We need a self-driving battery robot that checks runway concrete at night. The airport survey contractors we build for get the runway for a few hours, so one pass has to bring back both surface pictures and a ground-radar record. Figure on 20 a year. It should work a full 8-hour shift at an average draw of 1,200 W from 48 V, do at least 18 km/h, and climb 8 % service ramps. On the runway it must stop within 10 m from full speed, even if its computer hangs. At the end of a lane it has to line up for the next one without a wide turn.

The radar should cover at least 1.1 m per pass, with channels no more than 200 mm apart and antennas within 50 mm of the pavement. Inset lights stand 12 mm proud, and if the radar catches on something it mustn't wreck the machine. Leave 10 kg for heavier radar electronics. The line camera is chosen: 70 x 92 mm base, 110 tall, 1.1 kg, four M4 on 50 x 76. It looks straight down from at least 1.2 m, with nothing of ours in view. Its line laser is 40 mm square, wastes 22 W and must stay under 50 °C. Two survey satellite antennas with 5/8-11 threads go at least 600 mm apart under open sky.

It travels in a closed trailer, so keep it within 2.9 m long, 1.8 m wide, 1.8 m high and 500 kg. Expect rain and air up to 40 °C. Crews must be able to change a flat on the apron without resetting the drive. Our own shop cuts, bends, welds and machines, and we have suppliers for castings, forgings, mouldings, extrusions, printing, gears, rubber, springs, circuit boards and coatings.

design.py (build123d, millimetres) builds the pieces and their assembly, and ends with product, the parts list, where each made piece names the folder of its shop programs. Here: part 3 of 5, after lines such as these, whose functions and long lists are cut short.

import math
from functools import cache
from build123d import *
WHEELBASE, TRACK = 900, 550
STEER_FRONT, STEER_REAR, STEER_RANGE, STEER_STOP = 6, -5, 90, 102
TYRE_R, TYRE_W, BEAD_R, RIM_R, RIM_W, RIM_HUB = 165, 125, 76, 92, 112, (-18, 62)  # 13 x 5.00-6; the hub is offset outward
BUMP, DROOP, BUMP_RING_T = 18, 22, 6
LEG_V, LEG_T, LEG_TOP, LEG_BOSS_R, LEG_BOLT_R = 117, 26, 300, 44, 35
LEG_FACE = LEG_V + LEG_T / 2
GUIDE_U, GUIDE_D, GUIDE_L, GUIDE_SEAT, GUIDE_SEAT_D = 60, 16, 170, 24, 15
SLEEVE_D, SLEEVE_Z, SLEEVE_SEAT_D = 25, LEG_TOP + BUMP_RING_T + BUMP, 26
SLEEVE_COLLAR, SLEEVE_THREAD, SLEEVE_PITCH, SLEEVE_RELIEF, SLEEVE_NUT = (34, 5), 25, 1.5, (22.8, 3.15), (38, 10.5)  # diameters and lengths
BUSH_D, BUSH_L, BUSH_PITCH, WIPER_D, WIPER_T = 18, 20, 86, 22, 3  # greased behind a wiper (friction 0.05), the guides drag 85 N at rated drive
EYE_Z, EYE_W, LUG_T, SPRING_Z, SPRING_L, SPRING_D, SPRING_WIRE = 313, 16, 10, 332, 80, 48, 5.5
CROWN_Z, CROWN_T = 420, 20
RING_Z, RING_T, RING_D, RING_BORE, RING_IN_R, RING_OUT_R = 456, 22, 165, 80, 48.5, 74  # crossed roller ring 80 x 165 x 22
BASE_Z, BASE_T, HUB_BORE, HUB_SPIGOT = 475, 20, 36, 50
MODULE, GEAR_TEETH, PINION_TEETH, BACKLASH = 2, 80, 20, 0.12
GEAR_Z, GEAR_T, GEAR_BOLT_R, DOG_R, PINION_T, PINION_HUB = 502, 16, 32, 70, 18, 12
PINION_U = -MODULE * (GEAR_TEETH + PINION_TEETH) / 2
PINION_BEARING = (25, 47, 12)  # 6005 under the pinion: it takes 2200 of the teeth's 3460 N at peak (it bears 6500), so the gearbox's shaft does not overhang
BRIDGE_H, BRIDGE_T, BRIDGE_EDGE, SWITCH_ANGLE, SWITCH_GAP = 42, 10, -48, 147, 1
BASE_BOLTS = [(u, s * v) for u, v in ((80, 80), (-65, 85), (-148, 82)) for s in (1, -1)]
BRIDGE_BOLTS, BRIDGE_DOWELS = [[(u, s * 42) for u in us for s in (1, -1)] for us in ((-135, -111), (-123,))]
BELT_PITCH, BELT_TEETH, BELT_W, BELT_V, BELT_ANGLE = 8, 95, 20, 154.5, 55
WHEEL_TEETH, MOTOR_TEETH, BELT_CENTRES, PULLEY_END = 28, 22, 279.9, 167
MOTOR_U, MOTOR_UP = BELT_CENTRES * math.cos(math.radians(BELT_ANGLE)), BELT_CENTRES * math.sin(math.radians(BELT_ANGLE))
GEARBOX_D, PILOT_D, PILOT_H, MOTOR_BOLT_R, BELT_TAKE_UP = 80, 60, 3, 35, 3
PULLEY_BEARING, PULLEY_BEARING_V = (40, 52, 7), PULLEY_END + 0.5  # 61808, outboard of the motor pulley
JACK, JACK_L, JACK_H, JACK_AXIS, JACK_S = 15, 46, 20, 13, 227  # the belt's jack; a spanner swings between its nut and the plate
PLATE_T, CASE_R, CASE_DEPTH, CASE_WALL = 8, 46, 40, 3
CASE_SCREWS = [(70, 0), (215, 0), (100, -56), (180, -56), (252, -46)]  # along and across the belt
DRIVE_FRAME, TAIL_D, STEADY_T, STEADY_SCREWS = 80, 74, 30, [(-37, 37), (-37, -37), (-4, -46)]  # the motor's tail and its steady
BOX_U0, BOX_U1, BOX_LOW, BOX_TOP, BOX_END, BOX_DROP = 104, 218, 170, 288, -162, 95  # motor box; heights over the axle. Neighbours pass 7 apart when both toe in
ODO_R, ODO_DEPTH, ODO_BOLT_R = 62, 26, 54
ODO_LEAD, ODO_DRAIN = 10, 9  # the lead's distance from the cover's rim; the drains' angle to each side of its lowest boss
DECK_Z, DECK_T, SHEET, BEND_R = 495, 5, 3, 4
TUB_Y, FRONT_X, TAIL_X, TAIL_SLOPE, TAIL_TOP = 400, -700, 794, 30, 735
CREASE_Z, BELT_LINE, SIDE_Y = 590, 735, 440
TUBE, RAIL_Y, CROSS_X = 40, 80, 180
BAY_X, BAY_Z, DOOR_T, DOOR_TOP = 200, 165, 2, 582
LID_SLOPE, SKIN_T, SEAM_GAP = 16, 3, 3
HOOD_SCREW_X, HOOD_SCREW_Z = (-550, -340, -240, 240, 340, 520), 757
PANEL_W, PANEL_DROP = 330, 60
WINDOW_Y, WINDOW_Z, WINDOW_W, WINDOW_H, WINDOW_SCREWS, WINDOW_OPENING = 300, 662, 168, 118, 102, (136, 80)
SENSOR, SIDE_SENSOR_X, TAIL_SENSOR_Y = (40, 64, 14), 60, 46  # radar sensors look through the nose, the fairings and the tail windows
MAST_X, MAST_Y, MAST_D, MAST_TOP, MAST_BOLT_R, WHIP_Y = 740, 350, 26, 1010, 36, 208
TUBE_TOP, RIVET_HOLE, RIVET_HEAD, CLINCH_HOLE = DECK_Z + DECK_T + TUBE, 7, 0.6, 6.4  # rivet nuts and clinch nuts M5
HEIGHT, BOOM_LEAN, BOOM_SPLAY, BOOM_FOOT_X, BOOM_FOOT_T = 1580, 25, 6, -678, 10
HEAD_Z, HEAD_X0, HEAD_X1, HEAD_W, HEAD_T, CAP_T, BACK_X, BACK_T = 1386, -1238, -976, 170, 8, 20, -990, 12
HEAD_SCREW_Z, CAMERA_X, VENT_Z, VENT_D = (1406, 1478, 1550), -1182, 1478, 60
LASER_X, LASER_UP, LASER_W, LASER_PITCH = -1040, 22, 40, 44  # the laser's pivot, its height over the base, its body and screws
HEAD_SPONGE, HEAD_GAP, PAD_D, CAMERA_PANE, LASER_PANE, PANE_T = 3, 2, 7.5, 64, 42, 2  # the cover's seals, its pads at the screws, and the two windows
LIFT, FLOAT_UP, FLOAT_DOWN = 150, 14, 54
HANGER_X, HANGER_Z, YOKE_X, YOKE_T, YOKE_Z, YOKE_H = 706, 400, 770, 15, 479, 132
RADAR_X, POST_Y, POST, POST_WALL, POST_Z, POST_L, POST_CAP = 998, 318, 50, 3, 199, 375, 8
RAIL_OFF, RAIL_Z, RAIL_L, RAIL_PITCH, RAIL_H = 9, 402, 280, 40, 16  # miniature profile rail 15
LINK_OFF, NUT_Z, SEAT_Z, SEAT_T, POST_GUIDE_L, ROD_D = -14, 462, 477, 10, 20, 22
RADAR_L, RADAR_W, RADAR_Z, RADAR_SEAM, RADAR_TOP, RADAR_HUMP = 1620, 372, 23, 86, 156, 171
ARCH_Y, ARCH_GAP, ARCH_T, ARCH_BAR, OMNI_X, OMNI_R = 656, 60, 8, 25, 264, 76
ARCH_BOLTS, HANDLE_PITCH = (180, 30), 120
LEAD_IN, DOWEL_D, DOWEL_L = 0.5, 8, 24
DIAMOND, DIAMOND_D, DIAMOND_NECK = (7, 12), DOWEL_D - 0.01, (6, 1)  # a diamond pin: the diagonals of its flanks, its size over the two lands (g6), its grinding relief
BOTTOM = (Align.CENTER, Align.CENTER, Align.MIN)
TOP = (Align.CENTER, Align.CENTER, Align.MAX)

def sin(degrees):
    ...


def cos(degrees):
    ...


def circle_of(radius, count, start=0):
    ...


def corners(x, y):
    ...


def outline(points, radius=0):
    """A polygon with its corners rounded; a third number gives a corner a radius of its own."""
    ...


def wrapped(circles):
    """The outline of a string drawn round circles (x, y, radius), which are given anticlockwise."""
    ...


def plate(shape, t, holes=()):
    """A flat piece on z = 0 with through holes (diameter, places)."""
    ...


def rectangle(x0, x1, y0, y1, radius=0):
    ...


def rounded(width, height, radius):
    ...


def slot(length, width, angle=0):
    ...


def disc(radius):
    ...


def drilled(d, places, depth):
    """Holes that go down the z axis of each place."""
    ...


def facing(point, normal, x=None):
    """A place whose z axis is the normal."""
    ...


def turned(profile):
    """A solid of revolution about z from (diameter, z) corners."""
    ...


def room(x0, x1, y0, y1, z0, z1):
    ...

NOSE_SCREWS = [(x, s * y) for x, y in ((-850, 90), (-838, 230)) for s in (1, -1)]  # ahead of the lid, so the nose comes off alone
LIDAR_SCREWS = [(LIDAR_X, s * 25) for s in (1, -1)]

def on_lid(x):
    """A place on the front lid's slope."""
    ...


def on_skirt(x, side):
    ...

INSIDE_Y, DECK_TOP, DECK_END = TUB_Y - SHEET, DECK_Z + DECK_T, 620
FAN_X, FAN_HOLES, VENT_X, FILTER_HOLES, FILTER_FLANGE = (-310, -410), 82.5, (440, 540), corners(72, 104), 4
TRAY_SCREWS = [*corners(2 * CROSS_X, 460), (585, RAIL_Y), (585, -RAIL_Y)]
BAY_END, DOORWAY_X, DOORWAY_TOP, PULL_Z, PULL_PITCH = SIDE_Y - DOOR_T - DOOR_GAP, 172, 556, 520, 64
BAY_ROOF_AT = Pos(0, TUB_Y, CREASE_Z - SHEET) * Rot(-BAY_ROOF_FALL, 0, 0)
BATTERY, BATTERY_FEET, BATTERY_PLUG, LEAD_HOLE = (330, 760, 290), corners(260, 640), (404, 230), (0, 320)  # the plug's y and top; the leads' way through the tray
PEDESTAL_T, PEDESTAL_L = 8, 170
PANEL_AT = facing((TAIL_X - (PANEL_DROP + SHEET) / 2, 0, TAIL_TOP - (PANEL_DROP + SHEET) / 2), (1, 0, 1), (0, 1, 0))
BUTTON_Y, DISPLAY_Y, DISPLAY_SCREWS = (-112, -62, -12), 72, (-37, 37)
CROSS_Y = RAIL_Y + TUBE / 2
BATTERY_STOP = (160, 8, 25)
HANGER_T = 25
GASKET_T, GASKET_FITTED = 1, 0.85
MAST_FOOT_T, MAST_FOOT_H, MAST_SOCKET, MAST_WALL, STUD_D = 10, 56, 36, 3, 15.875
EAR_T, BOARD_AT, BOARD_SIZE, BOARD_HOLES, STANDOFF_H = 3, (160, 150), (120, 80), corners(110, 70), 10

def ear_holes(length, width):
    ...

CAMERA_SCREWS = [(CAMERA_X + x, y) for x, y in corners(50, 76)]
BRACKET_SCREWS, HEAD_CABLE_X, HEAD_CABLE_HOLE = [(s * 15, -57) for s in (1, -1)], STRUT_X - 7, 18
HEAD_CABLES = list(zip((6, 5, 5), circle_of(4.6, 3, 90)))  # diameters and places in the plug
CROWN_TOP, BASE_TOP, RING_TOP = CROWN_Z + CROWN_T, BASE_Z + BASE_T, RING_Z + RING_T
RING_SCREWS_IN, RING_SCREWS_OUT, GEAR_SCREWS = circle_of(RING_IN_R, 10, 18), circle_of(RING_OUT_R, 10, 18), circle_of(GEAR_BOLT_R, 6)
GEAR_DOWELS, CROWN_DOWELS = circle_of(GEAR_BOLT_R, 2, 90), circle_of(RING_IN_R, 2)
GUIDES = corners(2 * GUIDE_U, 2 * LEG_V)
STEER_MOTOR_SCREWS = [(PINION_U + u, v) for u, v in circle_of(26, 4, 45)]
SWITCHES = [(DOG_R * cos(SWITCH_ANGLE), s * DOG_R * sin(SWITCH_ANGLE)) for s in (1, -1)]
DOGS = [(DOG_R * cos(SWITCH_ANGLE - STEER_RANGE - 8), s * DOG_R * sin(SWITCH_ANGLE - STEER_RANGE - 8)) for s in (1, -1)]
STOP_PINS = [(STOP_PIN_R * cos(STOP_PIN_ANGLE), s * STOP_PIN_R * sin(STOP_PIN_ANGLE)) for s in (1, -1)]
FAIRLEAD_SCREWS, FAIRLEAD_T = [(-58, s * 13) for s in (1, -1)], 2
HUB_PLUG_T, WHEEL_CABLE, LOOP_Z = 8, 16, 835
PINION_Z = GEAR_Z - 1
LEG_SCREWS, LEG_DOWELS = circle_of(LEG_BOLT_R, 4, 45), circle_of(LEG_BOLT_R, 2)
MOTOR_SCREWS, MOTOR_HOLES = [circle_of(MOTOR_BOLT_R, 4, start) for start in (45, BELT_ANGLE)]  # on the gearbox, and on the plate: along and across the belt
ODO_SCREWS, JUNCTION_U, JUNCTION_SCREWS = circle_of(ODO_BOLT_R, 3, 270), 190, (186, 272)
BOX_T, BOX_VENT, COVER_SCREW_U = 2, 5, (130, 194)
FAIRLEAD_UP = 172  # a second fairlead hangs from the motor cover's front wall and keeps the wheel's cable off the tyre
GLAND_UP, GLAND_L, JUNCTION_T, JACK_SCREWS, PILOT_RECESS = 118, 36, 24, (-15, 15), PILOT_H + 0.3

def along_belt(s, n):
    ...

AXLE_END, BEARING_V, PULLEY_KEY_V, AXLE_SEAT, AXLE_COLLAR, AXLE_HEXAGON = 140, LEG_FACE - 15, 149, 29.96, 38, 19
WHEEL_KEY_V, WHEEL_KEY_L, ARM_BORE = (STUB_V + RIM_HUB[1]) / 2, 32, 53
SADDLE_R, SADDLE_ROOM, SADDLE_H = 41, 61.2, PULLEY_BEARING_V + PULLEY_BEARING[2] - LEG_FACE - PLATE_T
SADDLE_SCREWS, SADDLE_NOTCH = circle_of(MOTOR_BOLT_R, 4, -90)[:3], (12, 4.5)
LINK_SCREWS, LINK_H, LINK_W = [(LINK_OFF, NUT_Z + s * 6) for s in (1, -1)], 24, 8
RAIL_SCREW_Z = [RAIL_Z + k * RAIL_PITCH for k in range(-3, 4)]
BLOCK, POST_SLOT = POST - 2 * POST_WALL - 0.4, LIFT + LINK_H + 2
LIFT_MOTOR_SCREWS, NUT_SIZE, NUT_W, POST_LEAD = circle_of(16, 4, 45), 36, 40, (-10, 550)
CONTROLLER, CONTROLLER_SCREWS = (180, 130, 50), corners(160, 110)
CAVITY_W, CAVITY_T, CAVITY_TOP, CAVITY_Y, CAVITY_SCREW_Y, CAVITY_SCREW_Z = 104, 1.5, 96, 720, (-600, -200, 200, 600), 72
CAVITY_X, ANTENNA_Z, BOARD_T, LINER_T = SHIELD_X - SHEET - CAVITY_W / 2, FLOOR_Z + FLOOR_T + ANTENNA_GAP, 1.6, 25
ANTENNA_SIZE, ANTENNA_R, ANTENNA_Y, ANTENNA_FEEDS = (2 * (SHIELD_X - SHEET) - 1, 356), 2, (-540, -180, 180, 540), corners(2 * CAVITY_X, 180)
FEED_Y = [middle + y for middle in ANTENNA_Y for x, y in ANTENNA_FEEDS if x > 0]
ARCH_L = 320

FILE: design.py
def make_antenna_board():
    return plate(rounded(*ANTENNA_SIZE, ANTENNA_R), BOARD_T)


def make_radar_liner():
    """Carbon-loaded foam under a cavity's roof absorbs what the antennas send upward."""
    return plate(rounded(CAVITY_W - 12, 2 * CAVITY_Y, 5), LINER_T, [(24, [(0, y) for y in FEED_Y])])


def make_arch_cheek():
    top, under = RADAR_TOP + ARCH_BAR + 3, RADAR_TOP + 1
    half = [(186, top, 24), (OMNI_X + 28, OMNI_R + 2, 19), (OMNI_X - 1, OMNI_R - 28, 19), (142, under, 16)]
    with BuildSketch() as shape:
        add(outline(half + [(-x, z, r) for x, z, r in half[::-1]]))
        for s in (1, -1):
            with Locations((s * (OMNI_X - 52), OMNI_R + 46)):
                SlotOverall(84, 12, rotation=-s * 41, mode=Mode.SUBTRACT)
    return plate(shape.sketch, ARCH_T, [(8.5, [(s * OMNI_X, OMNI_R) for s in (1, -1)])])


def make_arch_bridge():
    bolts, grip = corners(*ARCH_BOLTS), [(s * HANDLE_PITCH / 2, 0) for s in (1, -1)]
    with BuildPart() as bridge:
        add(plate(rectangle(-ARCH_L / 2, ARCH_L / 2, -ARCH_GAP / 2, ARCH_GAP / 2), ARCH_BAR, [(6.6, bolts + grip)]))
        add(drilled(11, [(*p, ARCH_BAR) for p in bolts] + [(*p, 7) for p in grip], 7), mode=Mode.SUBTRACT)
    return bridge.part


# ==== Bought parts
CAP_HEAD = {3: (5.5, 2.5), 4: (7, 3), 5: (8.5, 4), 6: (10, 5), 8: (13, 6), 10: (16, 8)}  # diameter, key
BUTTON_HEAD = {3: (5.7, 1.65, 2), 4: (7.6, 2.2, 2.5), 5: (9.5, 2.75, 3), 6: (10.5, 3.3, 4), 8: (14, 4.4, 5)}  # diameter, height, key


def socket_screw(head, d, length, top, key, deep):
    with BuildPart() as screw:
        add(turned([(0, -length), (d, -length), *head, (0, top)]))
        with BuildSketch(Plane.XY.offset(top)):
            RegularPolygon(key / 2, 6, major_radius=False)
        extrude(amount=-deep, mode=Mode.SUBTRACT)
    return screw.part


def make_cap_screw(d, length):
    head, key = CAP_HEAD[d]
    return socket_screw([(d, 0), (head, 0), (head, d)], d, length, d, key, d / 2)


def make_button_screw(d, length):
    head, high, key = BUTTON_HEAD[d]
    return socket_screw([(d, 0), (head, 0), (head, 0.15 * high), (0.85 * head, 0.6 * high), (0.5 * head, high)], d, length, high, key, high / 2)


def make_countersunk_screw(d, length):
    return socket_screw([(d, -0.62 * d), (2.24 * d, 0)], d, length, 0, 5, 3)


def make_set_screw(d, length):
    return socket_screw([(d, 0)], d, length, 0, d / 2, d / 2)


def make_nut(d, flats, height):
    with BuildPart() as nut:
        with BuildSketch():
            RegularPolygon(flats / 2, 6, major_radius=False)
            Circle(d / 2, mode=Mode.SUBTRACT)
        extrude(amount=height)
    return nut.part


def make_lock_nut(d, flats, hexagon, height):
    with BuildPart() as nut:
        add(make_nut(d, flats, hexagon))
        add(turned([(d, hexagon), (0.94 * flats, hexagon), (0.8 * flats, height), (d, height)]))
    return nut.part


def make_sleeve_nut():
    d, high = SLEEVE_NUT
    with BuildPart() as nut:
        add(turned([(SLEEVE_THREAD, 0), (d, 0), (d, 7), (d - 5, 7), (d - 5, high), (SLEEVE_THREAD, high)]))
        add([Rot(0, 0, 90 * k) * room(d / 2 - 2.2, d, -2.5, 2.5, 0, 7) for k in range(4)], mode=Mode.SUBTRACT)
    return nut.part


def make_ring(bore, outside, height):
    return turned([(bore, 0), (outside, 0), (outside, height), (bore, height)])


def make_clinch_nut(d, shank, body, height):
    return turned([(d, -0.9), (shank, -0.9), (shank, 0), (body, 0), (body, height), (d, height)])


def make_rivet_nut():
    """Its head lies on z = 0."""
    return turned([(5.6, RIVET_HEAD), (7.9, RIVET_HEAD), (7.9, 0), (RIVET_HOLE, 0), (RIVET_HOLE, -11.9), (5, -11.9), (5, -6.4), (5.6, -6.4)])


def make_grommet(hole, bore, sheet):
    """The sheet lies from z = 0 to -sheet."""
    return turned([(bore, 2), (hole + 4, 2), (hole + 4, 0), (hole, 0), (hole, -sheet), (hole + 1.6, -sheet), (hole, -sheet - 2), (bore, -sheet - 2)])


def make_dowel(d, length):
    return turned([(0, 0), (0.8 * d, 0), (d, 0.1 * d), (d, length - 0.1 * d), (0.8 * d, length), (0, length)])


def make_diamond_pin():
    """Its round half is the shank. The other half bears only across x, so the hole that it finds may lie off along x."""
    (short, long), (neck, wide), half, tip = DIAMOND, DIAMOND_NECK, DOWEL_L / 2, DOWEL_D - 2 * LEAD_IN
    with BuildPart() as pin:
        shank = [(0, 0), (tip, 0), (DOWEL_D, LEAD_IN), (DOWEL_D, half - wide), (neck, half - wide), (neck, half)]
        add(turned([*shank, (DIAMOND_D, half), (DIAMOND_D, DOWEL_L - 2 * LEAD_IN), (tip, DOWEL_L), (0, DOWEL_L)]))
        flanks = disc(DOWEL_D) - outline([(short / 2, 0), (0, long / 2), (-short / 2, 0), (0, -long / 2)])
        extrude(Plane.XY.offset(half) * flanks, half, mode=Mode.SUBTRACT)
    return pin.part


def make_insert(d, length):
    return turned([(d, -length), (d + 1, -length), (d + 1, 0), (d, 0)])


def make_key(width, height, length):
    return plate(slot(length, width), height)


def make_standoff():
    with BuildPart() as standoff:
        add(make_nut(3, 5.5, STANDOFF_H))
        add(turned([(0, -5), (3, -5), (3, 3), (0, 3)]))
    return standoff.part


def make_tyre():
    half, tread = TYRE_W / 2, TYRE_R - 6
    with BuildPart() as tyre:
        side = [(2 * BEAD_R, RIM_W / 2 - 4), (2 * RIM_R + 1, RIM_W / 2 - 4), (2 * RIM_R + 16, half, 8), (2 * tread - 8, half, 20), (2 * tread, 24, 60)]
        add(turned(side + [(p[0], -p[1], *p[2:]) for p in side[::-1]]))
        blocks = []
        for row, (z, top, lean) in enumerate(((-48, TYRE_R - 4, -18), (-24, TYRE_R - 0.6, -2), (0, TYRE_R, 0), (24, TYRE_R - 0.6, 2), (48, TYRE_R - 4, 18))):
            block = Solid.make_box(14, 21, 19, Plane((-14, -10.5, -9.5)))
            blocks += [Rot(0, 0, 12 * k + 6 * (row % 2)) * Pos(top, 0, z) * Rot(0, -lean, 0) * block for k in range(30)]
        add(blocks)
    return tyre.part


def make_rim():
    side = [(2 * BEAD_R - 10, RIM_W / 2 - 8), (2 * BEAD_R, RIM_W / 2), (2 * RIM_R, RIM_W / 2 + 2), (2 * RIM_R, RIM_W / 2 - 4), (2 * BEAD_R, RIM_W / 2 - 4)]
    with BuildPart() as rim:
        add(turned(side + [(d, -z) for d, z in side[::-1]]))
        extrude(Plane.XY.offset(RIM_HUB[0]) * disc(25), RIM_HUB[1] - RIM_HUB[0])
        with BuildSketch(Plane.XY.offset(20)):
            with PolarLocations(0, 5):
                add([Pos(22, 0) * Rot(0, 0, a) * rectangle(0, 52, -3.5, 3.5) for a in (20, -20)])  # forked spokes
        extrude(amount=16)
        Cylinder(15, 2 * RIM_HUB[1], mode=Mode.SUBTRACT)
        add(room(0, 18.3, -4, 4, *RIM_HUB), mode=Mode.SUBTRACT)
    return rim.part


def pitch_radius(teeth):
    return teeth * BELT_PITCH / (2 * math.pi)


BELT_LAND, BELT_BACK, BELT_TOOTH = 0.7, 1.55, [(-2.6, 0), (-1.2, 3.1), (1.2, 3.1), (2.6, 0)]


def make_pulley(teeth, hub, journal=False):
    """The teeth are centred on z = 0; the hub reaches hub below. A journal carries the outboard bearing."""
    land, face = pitch_radius(teeth) - BELT_LAND - 0.1, BELT_W / 2 + 1
    points = []
    for k in range(teeth):
        points += [((land - deep) * cos(a), (land - deep) * sin(a)) for s, deep in ((-3.1, 0), (-1.6, 3.4), (1.6, 3.4), (3.1, 0)) for a in [(k + s / BELT_PITCH) * 360 / teeth]]
    with BuildPart() as pulley:
        extrude(outline(points), face, both=True)
        end = PULLEY_END - BELT_V
        flange = 2 * land + 5.5
        add(turned([(0, -hub), (32, -hub), (32, -end), (flange, -end), (flange, -face), (20, -face), (20, face), (flange, face), (flange, end), (0, end)]))
        if journal:
            (d, _, wide), start = PULLEY_BEARING, PULLEY_BEARING_V - BELT_V
            add(turned([(31, end), (d + 3, end), (d + 3, start), (d, start), (d, start + wide - LEAD_IN), (d - 1, start + wide), (31, start + wide)]))
        Cylinder(10, 80, mode=Mode.SUBTRACT)
        add(room(0, 12.8, -3, 3, -40, 40), mode=Mode.SUBTRACT)
    return pulley.part


def make_belt():
    """Round the wheel's pulley at the origin and the motor's on +x; a tooth lies on -x."""
    big, small = pitch_radius(WHEEL_TEETH), pitch_radius(MOTOR_TEETH)
    lean = math.asin((big - small) / BELT_CENTRES)
    wrap, run = big * (math.pi / 2 + lean), BELT_CENTRES * math.cos(lean)

    def point(s, inside):
        side, s = (1, s) if s >= 0 else (-1, -s)
        a = math.pi - min(s, wrap) / big - max(s - wrap - run, 0) / small
        share = min(max(s - wrap, 0) / run, 1)
        r = big + (small - big) * share - inside
        return share * BELT_CENTRES + r * math.cos(a), side * r * math.sin(a)

    teeth = [point(k * BELT_PITCH + s, BELT_LAND + deep) for k in range(-(BELT_TEETH // 2), BELT_TEETH // 2 + 1) for s, deep in BELT_TOOTH]
    with BuildPart() as belt:
        extrude(wrapped([(0, 0, big + BELT_BACK), (BELT_CENTRES, 0, small + BELT_BACK)]) - outline(teeth), BELT_W / 2, both=True)
    return belt.part


def gear_motor_case(gearbox, frame, tail, length, pilot, shaft, screws, thread):
    """The flange lies on z = 0 and the motor above; gearbox is (diameter, length)."""
    with BuildPart() as case:
        add(turned([(0, -PILOT_H), (pilot, -PILOT_H), (pilot, 0), (gearbox[0], 0), (gearbox[0], gearbox[1]), (0, gearbox[1])]))
        body = outline(corners(frame, frame)[:2] + corners(frame, frame)[:1:-1], frame / 8)
        extrude(Plane.XY.offset(gearbox[1]) * body, length - gearbox[1] - 24)
        extrude(Plane.XY.offset(length - 24) * disc(tail / 2), 24)  # the end shield round encoder and brake
        add(drilled(shaft + 0.2, [(0, 0, 20)], 25) + drilled(thread, [(*p, 2.5 * thread) for p in screws], 2.5 * thread), mode=Mode.SUBTRACT)
    return case.part


DRIVE_MOTOR_L, STEER_MOTOR_L, LIFT_MOTOR_L, MOTOR_SHOULDER = 244, 176, 90, 8


def make_drive_motor():
    return gear_motor_case((GEARBOX_D, 84), DRIVE_FRAME, TAIL_D, DRIVE_MOTOR_L, PILOT_D, 25, MOTOR_SCREWS, 6)


def make_drive_motor_shaft():
    end = LEG_FACE - PULLEY_END + 0.5
    with BuildPart() as shaft:
        add(turned([(8, end), (19.97, end), (19.97, -MOTOR_SHOULDER), (25, -MOTOR_SHOULDER), (25, 20), (0, 20), (0, end + 22), (8, end + 22)]))
        add(room(7, 12.5, -3, 3, end + 2, -MOTOR_SHOULDER - 2))  # its key, DIN 6885: 6 h9, whose flanks bear in a JS9 keyway
    return shaft.part


def make_steering_motor():
    return gear_motor_case((60, 72), 60, 54, STEER_MOTOR_L, 40, 17, circle_of(26, 4, 45), 5)


def make_steering_motor_shaft():
    end, shoulder = PINION_Z + 1 - BASE_TOP - BRIDGE_H, PINION_Z + PINION_T + PINION_HUB - BASE_TOP - BRIDGE_H
    with BuildPart() as shaft:
        add(turned([(0, end), (13.98, end), (13.98, shoulder), (17, shoulder), (17, 20), (0, 20)]))
        add(room(5, 9, -2.5, 2.5, end + 2, shoulder - 1))  # its key, DIN 6885: 5 h9, whose flanks bear in a JS9 keyway
    return shaft.part


def make_lift_motor():
    with BuildPart() as case:
        add(turned([(0, -3), (21.96, -3), (21.96, 0), (40, 0), (40, 40), (38, 41), (38, LIFT_MOTOR_L), (0, LIFT_MOTOR_L)]))
        add(drilled(10.2, [(0, 0, 15)], 20) + drilled(3, [(*p, 8) for p in LIFT_MOTOR_SCREWS], 8), mode=Mode.SUBTRACT)
    return case.part


SCREW_END = NUT_Z - LIFT - LINK_H / 2 + 1 - SEAT_Z - SEAT_T


def make_lift_screw():
    return turned([(0, SCREW_END), (10, SCREW_END), (10, 15), (0, 15)])


def make_slewing_outer_ring():
    with BuildPart() as ring:
        add(plate(disc(RING_D / 2), RING_T, [(124.1, [(0, 0)]), (5.5, RING_SCREWS_OUT)]))
        add(drilled(9.5, [(*p, 5.4) for p in RING_SCREWS_OUT], 5.4), mode=Mode.SUBTRACT)
    return ring.part


def make_slewing_inner_ring():
    return plate(disc(62), RING_T, [(RING_BORE, [(0, 0)]), (5, RING_SCREWS_IN)])


PISTON_Z, PISTON_T, STEM_END = 37, 6, CROWN_TOP + 13 - EYE_Z  # over the damper's eye


def make_damper_body():
    seat, roof = SPRING_Z - EYE_Z, PISTON_Z + PISTON_T + DROOP
    with BuildPart() as body:
        add(turned([(0, seat - 5), (44, seat - 5), (50, seat - 3), (50, seat), (36, seat), (36, seat + 3), (28, seat + 5), (28, roof + 4), (12.1, roof + 4), (12.1, roof), (22, roof),
                    (22, PISTON_Z - BUMP - 2), (0, PISTON_Z - BUMP - 2)]))
        extrude(Plane.YZ * (disc(11) + rectangle(-8, 8, 0, seat - 4) - disc(4.05)), EYE_W / 2, both=True)
    return body.part


def make_damper_rod():
    shoulder = SPRING_Z + SPRING_L - 4 - EYE_Z
    return turned([(0, PISTON_Z), (21.9, PISTON_Z), (21.9, PISTON_Z + PISTON_T), (12, PISTON_Z + PISTON_T), (12, shoulder - 4), (18, shoulder - 4), (18, shoulder), (10, shoulder), (10, STEM_END), (0, STEM_END)])


SWITCH_FACE = GEAR_Z + GEAR_T + 5 + SWITCH_GAP - BASE_TOP - BRIDGE_H  # over the dogs' heads; set by its thread, kept by its nut


def make_limit_switch():
    return turned([(0, SWITCH_FACE), (8, SWITCH_FACE), (8, 22), (6, 22), (6, 28), (0, 28)])


def make_odometer():
    return plate(rounded(38, 30, 5), 16, [(3, [(s * 14, 0) for s in (1, -1)])])


def make_junction_box():
    """The wheel's cable comes in by a gland. Its three power cores end in ring lugs on studs, its pairs in a keyed plug; lugs and plug pass hub and fairlead."""
    low, high = BOX_DROP + 4, BOX_TOP - 6
    with BuildPart() as box:
        extrude(rectangle(-24, 24, low, high, 5), JUNCTION_T)
        extrude(Plane.XY.offset(JUNCTION_T - 4) * (rectangle(-25, 25, low - 1, high + 1) - rectangle(-23.4, 23.4, low + 0.6, high - 0.6, 4.4)), 0.6, mode=Mode.SUBTRACT)  # the lid's seam
        add(drilled(6, [(u, up, JUNCTION_T) for u in (-18, 18) for up in (low + 6, high - 6)], 1), mode=Mode.SUBTRACT)  # its sunk screws
        add(Pos(0, GLAND_UP) * turned([(0, 0), (25, 0), (25, 6 - GLAND_L), (19, -GLAND_L), (0, -GLAND_L)]))
        add([Pos(0, GLAND_UP, -z) * make_nut(20, 29, t) for z, t in ((6, 6), (GLAND_L - 8, 14))])
        holes = [(0, up, JUNCTION_T) for up in JUNCTION_SCREWS]
        add(drilled(4.5, holes, JUNCTION_T) + drilled(8.5, holes, JUNCTION_T - 5), mode=Mode.SUBTRACT)
    return box.part


def make_profile_rail():
    with BuildPart() as rail:
        extrude(Plane.YZ * outline([(-7.5, 0), (7.5, 0), (7.5, 5), (6.3, 6.5), (7.5, 8), (7.5, 10), (-7.5, 10), (-7.5, 8), (-6.3, 6.5), (-7.5, 5)]), RAIL_L / 2, both=True)
        holes = [(z - RAIL_Z, 0, 10) for z in RAIL_SCREW_Z]
        add(drilled(3.5, holes, 10) + drilled(6, holes, 4.5), mode=Mode.SUBTRACT)
    return rail.part


def make_rail_carriage():
    groove = outline([(-7.55, 0), (7.55, 0), (7.55, 5.03), (6.37, 6.5), (7.55, 7.97), (7.55, 10.3), (-7.55, 10.3), (-7.55, 7.97), (-6.37, 6.5), (-7.55, 5.03)])
    with BuildPart() as carriage:
        extrude(Plane.YZ * (rectangle(-16, 16, 4, RAIL_H) - groove), 29.4, both=True)
        add(drilled(3, [(*p, RAIL_H) for p in corners(25, 25)], 4), mode=Mode.SUBTRACT)
    return carriage.part


BRUSH_T = 1.5


def make_slot_brush():
    """Its back sticks beside the rail; its bristles cover the post's slot, and are drawn parted round the link."""
    middle, edge = NUT_Z - LIFT / 2, LINK_OFF + LINK_W / 2 + 0.2
    parted = outline([(edge, NUT_Z - LINK_H / 2), (edge, NUT_Z + LINK_H / 2), (-POST / 2, NUT_Z + LINK_H / 2 + 2), (-POST / 2, NUT_Z - LINK_H / 2 - 2)])
    return plate(rectangle(LINK_OFF - 7, RAIL_OFF - 8, middle - POST_SLOT / 2 - 6, middle + POST_SLOT / 2 + 6) - parted, BRUSH_T)


def make_omni_wheel():
    with BuildPart() as wheel:
        add(turned([(16.1, -28), (36, -28), (40, -20), (118, -20), (118, 20), (40, 20), (36, 28), (16.1, 28)]))
        roller = turned([(0, -14), (22, -14), (25.6, -5), (25.6, 5), (22, 14), (0, 14)])
        for k in range(20):
            add(Rot(0, 0, 18 * k) * Pos(OMNI_R - 12.8, 0, 14 * (-1) ** k) * Rot(90, 0, 0) * roller)
    return wheel.part


def make_handle(pitch, height, bar, width, thread):
    reach = pitch / 2 + bar / 2
    shape = outline([(reach, 0), (reach, height, bar), (-reach, height, bar), (-reach, 0), (bar - reach, 0), (bar - reach, height - bar, bar / 3), (reach - bar, height - bar, bar / 3), (reach - bar, 0)])
    with BuildPart() as handle:
        extrude(Plane.XZ * shape, width / 2, both=True)
        add(drilled(thread, [(s * pitch / 2, 0, 2.5 * thread) for s in (1, -1)], 2.5 * thread), mode=Mode.SUBTRACT)
    return handle.part


def make_battery():
    """Its plug and handle face the right door."""
    end, top = BATTERY[1] / 2, BATTERY_PLUG[1]
    with BuildPart() as pack:
        extrude(rounded(*BATTERY[:2], 10), BATTERY[2])
        add(room(-28, 28, end, end + 40, top - 90, top))
        extrude(Plane.XY.offset(80) * (rectangle(-85, 85, end - 20, end + 46, 14) - rectangle(-71, 71, end - 30, end + 34, 5)), 18)
        add(drilled(8, [(*p, 18) for p in BATTERY_FEET], 18), mode=Mode.SUBTRACT)
    return pack.part


def make_unit(length, width, height):
    """A boxed unit with two mounting ears, cooling ribs and a socket strip."""
    with BuildPart() as unit:
        add(plate(rounded(length + 24, width, 3), EAR_T, [(4.5, ear_holes(length, width))]))
        Box(length, width, height, align=BOTTOM)
        if width > 90:
            add([room(-length / 2, length / 2, s * y - 2.5, s * y + 2.5, height - 8, height) for y in range(20, int(width / 2) - 4, 10) for s in (1, -1)], mode=Mode.SUBTRACT)
        add(room(-length / 2 + 6, length / 2 - 6, -8, 8, height, height + 6))
    return unit.part


def make_fan():
    with BuildPart() as fan:
        add(plate(rounded(92, 92, 5), 25, [(87, [(0, 0)]), (4.5, corners(FAN_HOLES, FAN_HOLES))]))
        with Locations((0, 0, 3)):
            Cylinder(17, 20, align=BOTTOM)
        add([Rot(0, 0, 360 / 7 * k) * Pos(30, 0, 13) * Rot(35, 0, 0) * Solid.make_box(30, 22, 1.5, Plane((-15.5, -11, -0.75))) for k in range(7)])
    return fan.part


def make_air_filter():
    with BuildPart() as grille:
        add(plate(rounded(96, 116, 5), FILTER_FLANGE, [(4.5, FILTER_HOLES)]))
        extrude(rounded(96, 92, 5), 14)
        add([room(x - 3, x + 3, -40, 40, 9, 14) for x in range(-36, 37, 12)], mode=Mode.SUBTRACT)  # louvres, with the mat behind them
        add(drilled(6, [facing((*p, 0), DOWN) for p in corners(FAN_HOLES, FAN_HOLES)], 3), mode=Mode.SUBTRACT)  # room for the fan's screws
    return grille.part


def make_head_vent():
    with BuildPart() as vent:
        add(turned([(0, -BACK_T), (VENT_D - 0.3, -BACK_T), (VENT_D - 0.3, 0), (VENT_D + 18, 0), (VENT_D + 16, 4), (0, 4)]))
        for y in range(-24, 25, 8):
            extrude(Plane.XY.offset(4) * Pos(0, y) * slot(2 * round(math.sqrt(32 ** 2 - y * y)), 4), -3, mode=Mode.SUBTRACT)
    return vent.part


def make_stop_button():
    with BuildPart() as button:
        add(turned([(0, -47), (21, -47), (21, -13), (22, -13), (22, 0), (29.5, 0), (29.5, 11), (24, 11), (24, 18), (40, 20), (40, 30, 8), (0, 34)]))
    return button.part


def make_panel_button():
    return turned([(0, -36), (21, -36), (21, -13), (22, -13), (22, 0), (29, 0), (28, 4), (22, 4), (21, 7), (0, 8)])


def make_pilot_lamp():
    return turned([(0, -36), (21, -36), (21, -13), (22, -13), (22, 0), (29, 0), (28, 14, 8), (0, 17)])


def make_key_switch():
    with BuildPart() as switch:
        add(make_panel_button())
        extrude(Plane.XZ * rectangle(-10, 10, 5, 24, 5), 1.2, both=True)
    return switch.part


def make_display():
    with BuildPart() as display:
        add(plate(rounded(84, 40, 3), 3, [(3.4, [(y, 0) for y in DISPLAY_SCREWS])]))
        extrude(rounded(61.6, 31.6, 1.5), -24)
    return display.part


def make_marker_lamp():
    with BuildPart() as lamp:
        extrude(slot(52, 22), 10)
        fillet(lamp.edges().group_by(Axis.Z)[-1], 6)
        Cylinder(6, 14, align=TOP)
    return lamp.part


def make_tail_lamp():
    with BuildPart() as lamp:
        add(plate(rectangle(-75, TAIL_SENSOR_Y - SENSOR[0] / 2 - 4, -57, 57, 8), 22))
        add(drilled(4, [(0, s * WINDOW_SCREWS / 2, 12) for s in (1, -1)], 12), mode=Mode.SUBTRACT)
    return lamp.part


def make_obstacle_sensor():
    """Its face sticks on z = 0."""
    return plate(rounded(*SENSOR[:2], 5), SENSOR[2])


def make_beacon():
    return turned([(0, -14), (12, -14), (12, 0), (78, 0), (78, 8), (74, 8), (72, 46, 10), (0, 48)])


def make_aerial():
    return turned([(0, -8), (6, -8), (6, 0), (14, 0), (14, 20), (12, 24), (11, 110, 5), (0, 110)])


def make_whip():
    return turned([(0, -14), (12, -14), (12, 0), (20, 0), (20, 30), (14, 34), (12, 100), (5, 110), (5, 330), (10, 335), (10, 385), (4, 390), (3, 565), (0, 565)])


def make_satellite_antenna():
    return turned([(0, 20), (STUD_D, 20), (STUD_D, 0), (32, 0), (40, 10), (112, 24), (122, 28), (122, 33), (96, 46), (56, 53), (0, 55)])


def make_gland():
    with BuildPart() as gland:
        add(turned([(10, -10), (16, -10), (16, 0), (19, 0), (19, 18), (14, 22), (10, 22)]))
        add(make_nut(10, 20, 5))
    return gland.part


def make_radar_socket():
    return turned([(0, -14), (20, -14), (20, 0), (27, 0), (27, 4), (22, 4), (22, 30), (14, 38), (0, 38)])


def make_service_socket():
    return turned([(0, -10), (12, -10), (12, 0), (18, 0), (18, 3), (13, 3), (13, 7), (17, 7), (17, 20, 2), (0, 20)])


def make_radar_vent():
    """Lets the sealed housing breathe as it warms and cools."""
    with BuildPart() as vent:
        add(turned([(0, -10), (12, -10), (12, 0), (15, 0), (15, 6, 1), (0, 6)]))
        add(make_nut(12, 16, 3))
    return vent.part


def make_charging_socket():
    return turned([(0, -34), (30, -34), (30, -16), (32, -16), (32, 0), (44, 0), (44, 4), (40, 4), (40, 26, 3), (0, 26)])


def make_lidar():
    with BuildPart() as lidar:
        add(turned([(0, 0), (66, 0), (66, 26), (60, 28), (58, 56, 14), (0, 60)]))
        add(drilled(5, [(0, y, 12) for _, y in LIDAR_SCREWS], 12), mode=Mode.SUBTRACT)
    return lidar.part


def make_camera():
    with BuildPart() as camera:
        extrude(rounded(70, 92, 6), 110)
        Cylinder(26, 10, align=TOP)
        add(drilled(4, [(x - CAMERA_X, y, 10) for x, y in CAMERA_SCREWS], 10), mode=Mode.SUBTRACT)
    return camera.part


def make_laser():
    """Its origin is the pivot, and it shines along -z."""
    with BuildPart() as laser:
        extrude(Plane.XY.offset(-14) * rounded(LASER_W, LASER_W, 4), 72)
        add(turned([(0, -20), (22, -20), (22, 0), (36, 0), (36, 116), (0, 116)]))
        add(drilled(4, [facing((0, -LASER_W / 2, z), (0, -1, 0)) for z in (0, LASER_PITCH)], 10), mode=Mode.SUBTRACT)
    return laser.part


def make_pane(d):
    return plate(disc(d / 2), PANE_T)


def make_head_cable_plug():
    return plate(disc(HEAD_CABLE_HOLE / 2 + 0.6), HEAD_T, [(d, [p]) for d, p in HEAD_CABLES])


def make_shear_screw():
    with BuildPart() as screw:
        add(turned([(0, -8), (4, -8), (4, 0), (8, 0), (8, 2.4, 1.2), (0, 2.4)]))
        add(room(-5, 5, -0.6, 0.6, 1.2, 3), mode=Mode.SUBTRACT)
    return screw.part


def make_radar_controller():
    with BuildPart() as controller:
        extrude(rounded(*CONTROLLER[:2], 6), CONTROLLER[2])
        add(drilled(4, [(*p, 10) for p in CONTROLLER_SCREWS], 10), mode=Mode.SUBTRACT)
    return controller.part


# ==== Assembly: where each copy stands, the body it moves with, and the step at which it goes in
# Screws in metal take medium-strength thread locker; those in or through plastics, which it cracks, have a nylon patch. Neither is listed as a join
PLACES, BODIES, JOINS, GROUPS, SCREWS = {}, {"frame": []}, [], [], {}
UP, DOWN, REAR, FRONT, OUT, IN = (0, 0, 1), (0, 0, -1), (1, 0, 0), (-1, 0, 0), (0, 1, 0), (0, -1, 0)
HERE = Location()


class Bench:
    """A sub-assembly in a frame of its own, which may be mirrored in y."""

    def __init__(self, at=HERE, mirrored=False, body="frame", inner=HERE, steps=None):
        self.at, self.mirrored, self.body, self.inner, self.steps = at, mirrored, body, inner, [] if steps is None else steps

    def aside(self, body=None):
        return Bench(self.at, self.mirrored, body or self.body, self.inner)

    def within(self, inner, body=None):
        return Bench(self.at, self.mirrored, body or self.body, self.inner * inner, self.steps)

    def point(self, p):
        x, y, z = (self.inner * Pos(*p)).position
        return (self.at * Pos(x, -y if self.mirrored else y, z)).position

    def way(self, v):
        return self.point(v) - self.point((0, 0, 0))

    def copy(self, name, place, body=None, turn_over=None):
        """On a mirrored bench a piece is its own mirror image in y; a flat one (turn_over: its thickness) is turned over."""
        plane = Plane(place)
        origin, x, z = self.point(plane.origin), self.way(plane.x_dir), self.way(plane.z_dir)
        if self.mirrored and turn_over is not None:
            origin, z = origin + z * turn_over, -z
        PLACES.setdefault(name, []).append(facing(origin, z, x))
        BODIES.setdefault(body or self.body, []).append(label := f"{name}-{len(PLACES[name])}")
        return label

    def step(self, labels, way, travel):
        self.steps.append({"put": labels, "from": [round(v, 5) for v in self.way(way)], "travel": travel})
        return labels

    def under_ledge(self, side):
        """The last piece comes down into the open tub and goes back under the tail's ledge."""
        step = self.steps[-1]
        first = Vector(step.pop("from")) * step.pop("travel")
        step["path"] = [list(first), [-130, -side * 130, 0], [0, 0, 300]]

    def put(self, name, places, way=None, travel=60, **more):
        """Copies of one piece. Without a way, each comes down its own z axis."""
        places = [p if isinstance(p, Location) else Pos(*p) for p in ([places] if isinstance(places, Location) else places)]
        ways = {}
        for place in places:
            ways.setdefault(way or tuple(round(v, 6) + 0 for v in Plane(place).z_dir), []).append(self.copy(name, place, **more))
        return [label for w, labels in ways.items() for label in self.step(labels, w, travel)]

    def unit(self, parts, way, travel):
        """The parts (name, place, body) of one bought unit."""
        return self.step([self.copy(*part) for part in parts], way, travel)

    def screws(self, kind, d, length, places, **more):
        SCREWS[name := f"{kind} screw M{d}x{length}"] = (kind, d, length)
        return self.put(name, places, travel=length + 4, **more)

    def take(self, name, other, way, travel):
        GROUPS.append({"group": name, "steps": other.steps})
        self.step(["@" + name], way, travel)


def join(how, firsts, seconds):
    """Joins each of the first to its own second, or to the only one."""
    JOINS.extend([a, seconds[k % len(seconds)], how] for k, a in enumerate(firsts))


def diamond_pins(bench, places, seat):
    """m6 in H7 may have 0.01 of play, so they are set with retaining compound, which also keeps their lands from turning."""
    join("glue", bench.put("Diamond pin", places, travel=20), seat)


def pin_pair(bench, places, seat):
    """A round dowel places the next piece and a diamond pin clocks it; the x of each place runs along the line between them."""
    join("press", bench.put("Dowel", places[:1], travel=20), seat)
    diamond_pins(bench, places[1:], seat)


def down(x, y, z):
    return facing((x, y, z), DOWN, REAR)


def upright(y, x=0, z=0):
    """For a flat piece drawn in x and z; its thickness runs from y toward -y."""
    return facing((x, y, z), IN, REAR)


def across(v, u=0, up=0, angle=0, way=OUT):
    """A place on a line parallel to a module's axle."""
    return facing((u, v, TYRE_R + up), way, (cos(angle), 0, sin(angle)))


def clinched(main, name, nuts, way, travel):
    """A sheet whose clinch nuts are pressed in before it is welded; each place lies on the face that a screw enters."""
    sheet = main.aside()
    labels = sheet.put(name, HERE)
    join("press", sheet.put("Clinch nut M5", [place * down(0, 0, -SHEET) for place in nuts], travel=6), labels)
    main.take(name.lower(), sheet, way, travel)
    return labels

def mast_screws(side, z):
    return [Pos(MAST_X + x, side * MAST_Y + y, z) for x, y in circle_of(MAST_BOLT_R, 4, 45)]


def build_frame(main):
    """MAG welded, then coated."""
    deck = main.put("Deck", Pos(0, 0, DECK_Z))
    rails = main.put("Frame rail", [(0, s * RAIL_Y, DECK_TOP + TUBE / 2) for s in (1, -1)])
    tubes = main.put("Cross tube", [Pos(x, 0, DECK_TOP + TUBE / 2) * Rot(0, 0, a) for x in (CROSS_X, -CROSS_X) for a in (90, -90)])
    front = clinched(main, "Front wall", [Pos(*p, BELT_LINE - SKIN_T) for p in NOSE_SCREWS], FRONT, 60)
    tail = clinched(main, "Tail", mast_screws(1, TAIL_TOP) + mast_screws(-1, TAIL_TOP), REAR, 240)
    knees = main.put("Tail gusset", [upright(s * (CROSS_Y - HANGER_T / 2) + PEDESTAL_T / 2) for s in (1, -1)], (-1, 0, 1), 40)
    cheeks = main.put("Panel cheek", [upright(y, TAIL_X - SHEET, TAIL_TOP - SHEET) for y in (PANEL_W / 2 + SHEET, -PANEL_W / 2)], (-1, 0, -1), 40)
    panel = main.put("Control panel", PANEL_AT * Pos(0, 0, -SHEET), (-1, 0, -1), 40)
    sides = [label for s, name in ((1, "right"), (-1, "left"))
             for label in clinched(main, f"Tub side {name}", [on_skirt(x, s) * Pos(0, 0, -SKIN_T) for x in HOOD_SCREW_X], (0, s, 0), 60)]
    bay = main.put("Bay half", HERE, DOWN, 120) + main.put("Bay half", Rot(0, 0, 180), DOWN, 120)
    door_rails, roofs = [[label for turn in (0, 180) for label in main.within(Rot(0, 0, turn)).put(name, place, way, 20)]
                         for name, place, way in (("Door rail", upright(BAY_END), OUT), ("Bay roof", BAY_ROOF_AT, UP))]
    hangers = main.put("Lift hanger", [(HANGER_X, s * (CROSS_Y - HANGER_T / 2), HANGER_Z) for s in (1, -1)], DOWN)
    stop = main.put("Battery stop", Pos(0, -(BATTERY[1] + BATTERY_STOP[1]) / 2, BAY_Z + SHEET), travel=30)
    gussets = main.put("Pedestal gusset", [upright(s * RAIL_Y + PEDESTAL_T / 2) for s in (1, -1)], UP)
    top = main.put("Pedestal top", on_lid(BOOM_FOOT_X) * Pos(0, 0, -SKIN_T - PEDESTAL_T))
    for firsts, seconds in ((rails + tubes + front + tail + sides + bay, deck), (rails + cheeks + hangers + sides + knees, tail), (rails + sides, front), (cheeks, panel), (door_rails, bay), (door_rails, bay[::-1]),
                            (roofs, sides), (roofs, bay), (roofs, bay[::-1]), (roofs, door_rails),
                            (bay[:1], bay[1:]), (bay, stop), (gussets + knees, rails), (gussets, top), (tubes, rails), (tubes, sides)):
        join("weld", firsts, seconds)
    join("crimp", main.put("Rivet nut M5", [(*p, TUBE_TOP) for p in TRAY_SCREWS], travel=16), tubes + rails)


CORNERS = {"front left": (-1, -1), "front right": (-1, 1), "rear left": (1, -1), "rear right": (1, 1)}


def module_bench(corner):
    """A module's bench, and the turn of its steered parts on it."""
    end, side = CORNERS[corner]
    mirrored = end * side < 0
    bench = Bench(Pos(end * WHEELBASE / 2, side * TRACK / 2, 0) * Rot(0, 0, 0 if end > 0 else 180), mirrored)
    return bench, (STEER_REAR if end > 0 else STEER_FRONT) * (-1 if mirrored else 1)


def fit_fairlead(bench, place, way):
    fairlead, face = bench.put("Fairlead", place, way, 30), place * Pos(0, 0, FAIRLEAD_T)
    bench.screws("Button", 4, 10, [face * Pos(*p) for p in FAIRLEAD_SCREWS])
    join("snap", bench.put("Large grommet", face, travel=12), fairlead)


def build_carrier(bench, corner):
    wheel, motor, hand = f"{corner} wheel", f"{corner} motor shaft", "b" if bench.mirrored else "a"
    keyed, outside = lambda v: across(v, angle=BELT_ANGLE), LEG_FACE + PLATE_T
    axle = bench.put("Axle", keyed(0), body=wheel)
    bench.put("Wheel key", keyed(WHEEL_KEY_V) * facing((11, 0, 0), REAR, UP), body=wheel, travel=15)
    bench.unit([("Rim", keyed(0), wheel), ("Tyre", across(0, angle=-90), wheel)], IN, 240)
    for s, way, name in ((1, OUT, "outer"), (-1, IN, "inner")):
        side = bench.aside().within(Rot(0, 0, 0 if s > 0 else 180))
        leg = side.put("Fork leg", across(LEG_FACE, angle=180 * bench.mirrored, way=IN))
        core = side if name == "outer" else side.aside()
        if name == "inner":
            axle = core.put("Inner axle", across(0), body=wheel)
        rings = core.unit([("Wheel bearing outer ring", across(BEARING_V), None), ("Wheel bearing inner ring", across(BEARING_V), wheel)], OUT, 30)
        if name == "inner":
            side.take(f"{corner} inner axle", core, OUT, 190)
        pin_pair(side, [across(outside - DOWEL_L, *p) for p in LEG_DOWELS], leg)
        side.unit([("Damper body", Pos(0, LEG_V, EYE_Z), None), ("Damper rod", Pos(0, LEG_V, EYE_Z), f"{corner} crown")], UP, 30)
        near = -1 if bench.mirrored else 1
        side.screws("Button", 8, 35, [facing((near * (EYE_W / 2 + LUG_T), LEG_V, EYE_Z), (near, 0, 0), UP)])  # short enough to free the damper between the rods
        rods = side.put("Guide rod", [(k * GUIDE_U, LEG_V, LEG_TOP - GUIDE_SEAT) for k in (1, -1)], travel=30)
        buffers = side.put("Bump ring", [(k * GUIDE_U, LEG_V, LEG_TOP) for k in (1, -1)], travel=GUIDE_L)
        side.put("Coil spring", Pos(0, LEG_V, SPRING_Z), travel=130)
        side.put("Spring seat", Pos(0, LEG_V, SPRING_Z + SPRING_L), body=f"{corner} crown")
        bench.take(f"{corner} {name} leg", side, way, 130)
        join("press", rods, leg), join("press", buffers, rods)
        join("press", rings[1:], axle)  # sealed bearings on k5 and in H7; they are drawn at their nominal sizes
    bench.put(f"Drive plate {hand}", across(outside, way=IN), OUT)
    bench.screws("Button", 6, 30, [across(outside, *p) for p in LEG_SCREWS])
    on_motor = lambda v, way=OUT: across(v, MOTOR_U, MOTOR_UP, BELT_ANGLE + 180 / MOTOR_TEETH, way)
    bench.unit([("Drive motor", across(LEG_FACE, MOTOR_U, MOTOR_UP, BELT_ANGLE - 45, IN), None), ("Drive motor shaft", on_motor(LEG_FACE, IN), motor)], IN, 50)
    saddle = across(outside, MOTOR_U, MOTOR_UP, BELT_ANGLE)
    bench.screws("Button", 6, 20, [saddle * Pos(-MOTOR_BOLT_R, 0)])
    jack = bench.aside().within(across(LEG_FACE, *along_belt(JACK_S, 0), BELT_ANGLE, IN))
    jack.put("Jack block", HERE)
    jack.put("Nut M6", facing((-JACK / 2, 0, JACK_AXIS), FRONT, OUT), travel=10)
    jack.screws("Button", 6, 30, [facing((BELT_CENTRES - GEARBOX_D / 2 - JACK_S - 30, 0, JACK_AXIS), FRONT, OUT)])
    bench.take(f"{corner} belt jack", jack, IN, 20)
    bench.screws("Button", 6, 20, [across(outside, *along_belt(JACK_S, n)) for n in JACK_SCREWS])
    bench.put("Motor steady", across(STEADY_T - LEG_FACE, MOTOR_U, MOTOR_UP, way=IN), IN, 30, turn_over=STEADY_T)
    bench.put("Inner arm", across(-LEG_FACE, way=IN), IN, turn_over=PLATE_T)
    bench.screws("Button", 6, 30, [across(-outside, *p, way=IN) for p in LEG_SCREWS])
    bench.screws("Button", 6, 20, [across(-outside, MOTOR_U + u, MOTOR_UP + up, way=IN) for u, up in STEADY_SCREWS])  # tightened once the belt is tensioned
    bench.put("Pulley key", keyed(PULLEY_KEY_V) * facing((6.5, 0, 0), REAR, UP), body=wheel, travel=6)
    bench.put("Wheel pulley", keyed(BELT_V), body=wheel)
    press = bench.aside()  # the pulley lies on the press's anvil for its bearing, so no force passes through the gearbox
    pulley = press.put("Motor pulley", on_motor(BELT_V), body=motor)
    rings = press.unit([("Pulley bearing outer ring", on_motor(PULLEY_BEARING_V), None), ("Pulley bearing inner ring", on_motor(PULLEY_BEARING_V), motor)], OUT, 12)
    join("press", rings[1:], pulley)
    bench.take(f"{corner} motor pulley", press, OUT, 60)
    for place, body in ((keyed, wheel), (on_motor, motor)):
        bench.put("End washer", place(PULLEY_END), body=body)
        bench.screws("Button", 8, 20, [place(PULLEY_END + 3)], body=body)
    bench.steps.append({"put": [bench.copy("Drive belt", keyed(BELT_V))], "in_place": "wound"})  # the endless belt goes on together with the two pulleys
    bench.put("Pulley bridge", saddle, travel=45)
    bench.screws("Button", 6, 50, [saddle * Pos(*p, SADDLE_H - SADDLE_NOTCH[1]) for p in SADDLE_SCREWS])
    bench.put(f"Belt case {hand}", across(outside, way=IN), OUT)
    bench.screws("Button", 4, 45, [across(outside + CASE_DEPTH - 3, *along_belt(*p)) for p in CASE_SCREWS])
    join("glue", bench.put("Odometer magnet", across(-AXLE_END, way=IN), travel=10, body=wheel), axle)
    cup = bench.aside().within(across(-outside, way=IN))
    housing = cup.put("Odometer cover", Rot(0, 0, 180) if bench.mirrored else HERE)
    cup.put("Odometer", Pos(0, 0, ODO_DEPTH - CASE_WALL - 16), DOWN, 30)
    cup.screws("Button", 3, 10, [(s * 14, 0, ODO_DEPTH) for s in (1, -1)])
    bench.take(f"{corner} odometer", cup, IN, 20)
    bench.screws("Button", 4, 30, [across(3 - outside - ODO_DEPTH, *p, way=IN) for p in ODO_SCREWS])
    join("snap", bench.put("Lead grommet", Pos(0, -outside - ODO_LEAD, TYRE_R + ODO_R), travel=12), housing)
    bench.put("Junction box", across(-outside, JUNCTION_U, angle=180 * bench.mirrored, way=IN), IN, GLAND_L + 20)
    bench.screws("Button", 4, 12, [across(-outside - 5, JUNCTION_U, up, way=IN) for up in JUNCTION_SCREWS])
    cover, eye = bench.aside(), facing((BOX_U0, 0, TYRE_R + FAIRLEAD_UP), FRONT, DOWN)
    cover.put(f"Motor cover {hand}", across(0, way=IN))
    fit_fairlead(cover, eye, FRONT)
    cover.put("Lock nut M4", [eye * down(*p, -BOX_T) for p in FAIRLEAD_SCREWS], travel=10)
    bench.take(f"{corner} motor cover", cover, UP, 200)
    plates = [s * (LEG_FACE + PLATE_T / 2) for s in (1, -1)]
    bench.screws("Button", 4, 8, [Pos(COVER_SCREW_U[1], v, TYRE_R + BOX_TOP) for v in plates] + [facing((BOX_U1, v, TYRE_R + BOX_LOW + 16), REAR, UP) for v in plates])


def build_module(main, corner):
    fixed, angle = module_bench(corner)
    steered, pinion = fixed.within(Rot(0, 0, angle), f"{corner} crown"), f"{corner} pinion"
    base = fixed.put("Steering base", Pos(0, 0, BASE_Z))
    pin_pair(fixed, [Pos(*p, BASE_TOP - DOWEL_L / 2) * Rot(0, 0, 90) for p in BRIDGE_DOWELS], base)
    seat = Pos(PINION_U, 0, BASE_TOP - PINION_BEARING[2])
    join("press", fixed.unit([("Pinion bearing outer ring", seat, None), ("Pinion bearing inner ring", seat, pinion)], UP, 20)[:1], base)
    fixed.unit([("Slewing outer ring", Pos(0, 0, RING_Z), None), ("Slewing inner ring", Pos(0, 0, RING_Z) * Rot(0, 0, angle), steered.body)], DOWN, 20)
    fixed.screws("Cap", 5, 30, [down(*p, RING_Z + 5.4) for p in RING_SCREWS_OUT])
    core = steered.aside()
    hub = core.put("Steering hub", Pos(0, 0, CROWN_TOP))
    pins = [Pos(*p, GEAR_Z - DOWEL_L / 2) * Rot(0, 0, 90) for p in GEAR_DOWELS] + [down(*p, CROWN_TOP + DOWEL_L / 2) for p in CROWN_DOWELS]
    diamond_pins(core, pins, hub)  # the spigots centre gear and crown; the pins are relieved toward the axis, and their lands take the torque
    join("press", core.put("Hub plug", Pos(0, 0, CROWN_TOP - 6), DOWN, 14, turn_over=HUB_PLUG_T), hub)
    steered.take(f"{corner} hub", core, DOWN, 80)
    top = steered.aside()
    crown = top.put("Crown", Pos(0, 0, CROWN_Z))
    sleeves = top.put("Guide sleeve", [(*p, SLEEVE_Z) for p in GUIDES], DOWN, 35)
    join("press", sleeves, crown)
    top.put("Sleeve nut", [(*p, CROWN_TOP) for p in GUIDES], travel=35)
    for name, z in (("Guide bush", WIPER_T + BUSH_PITCH), ("Guide bush", WIPER_T), ("Rod wiper", 0)):
        join("press", top.put(name, [(*p, SLEEVE_Z + z) for p in GUIDES], DOWN, z + 25), sleeves)
    steered.take(f"{corner} crown", top, DOWN, 40)
    steered.screws("Cap", 5, 50, [down(*p, CROWN_Z) for p in RING_SCREWS_IN])
    toothed = steered.aside()
    gear = toothed.put("Steering gear", Pos(0, 0, GEAR_Z))
    join("glue", toothed.put("Stop pin", [(*p, GEAR_Z) for p in STOP_PINS], travel=20), gear)  # m6 in H7, with retaining compound
    steered.take(f"{corner} gear", toothed, UP, 60)
    steered.screws("Cap", 6, 30, [(*p, GEAR_Z + GEAR_T) for p in GEAR_SCREWS])
    steered.screws("Cap", 5, 12, [(*p, GEAR_Z + GEAR_T) for p in DOGS])  # their heads pass under the limit switches from 94 degrees on
    drive, deck = fixed.aside(), BASE_TOP + BRIDGE_H
    meshed = Pos(PINION_U, 0, 0) * Rot(0, 0, -angle * GEAR_TEETH / PINION_TEETH % (360 / PINION_TEETH) - 180 / PINION_TEETH)
    drive.put("Motor bridge", Pos(0, 0, BASE_TOP))
    drive.unit([("Steering motor", Pos(PINION_U, 0, deck), None), ("Steering motor shaft", meshed * Pos(0, 0, deck), pinion)], UP, 50)
    drive.screws("Cap", 5, 20, [down(*p, deck - BRIDGE_T) for p in STEER_MOTOR_SCREWS])
    drive.put("Steering pinion", meshed * Pos(0, 0, PINION_Z), DOWN, 45, body=pinion)
    drive.screws("Set", 4, 6, [meshed * facing((15, 0, PINION_Z + PINION_T + PINION_HUB / 2), REAR, UP)], body=pinion)
    drive.put("Limit switch", [(*p, deck) for p in SWITCHES], travel=20)
    drive.put("Switch nut", [(*p, deck) for p in SWITCHES], travel=32)
    fit_fairlead(drive, Pos(0, 0, deck), REAR)
    fixed.take(f"{corner} steering drive", drive, UP, 50)
    fixed.screws("Cap", 6, 55, [(*p, deck) for p in BRIDGE_BOLTS])
    carrier = steered.aside(f"{corner} carrier")
    build_carrier(carrier, corner)
    steered.take(f"{corner} carrier", carrier, DOWN, 150)
    steered.put("Lock nut M10", [(0, s * LEG_V, CROWN_TOP) for s in (1, -1)], travel=16)
    main.take(f"{corner} module", fixed, DOWN, 240)
    main.screws("Cap", 10, 25, [fixed.point((*p, DECK_TOP)) for p in BASE_BOLTS])


def panel_part(bench, name, places, nut, behind):
    """A part that goes through a panel, and its nut."""
    bench.put(name, places)
    bench.put(nut, [p * down(0, 0, -behind) for p in places], travel=48 if nut in ("Panel nut M22", "Gland nut M32") else 16)


def marker_lamp(bench, place):
    bench.put("Lamp gasket", place)
    panel_part(bench, "Marker lamp", [place * Pos(0, 0, GASKET_FITTED)], "Thin nut M12", SKIN_T + GASKET_FITTED)
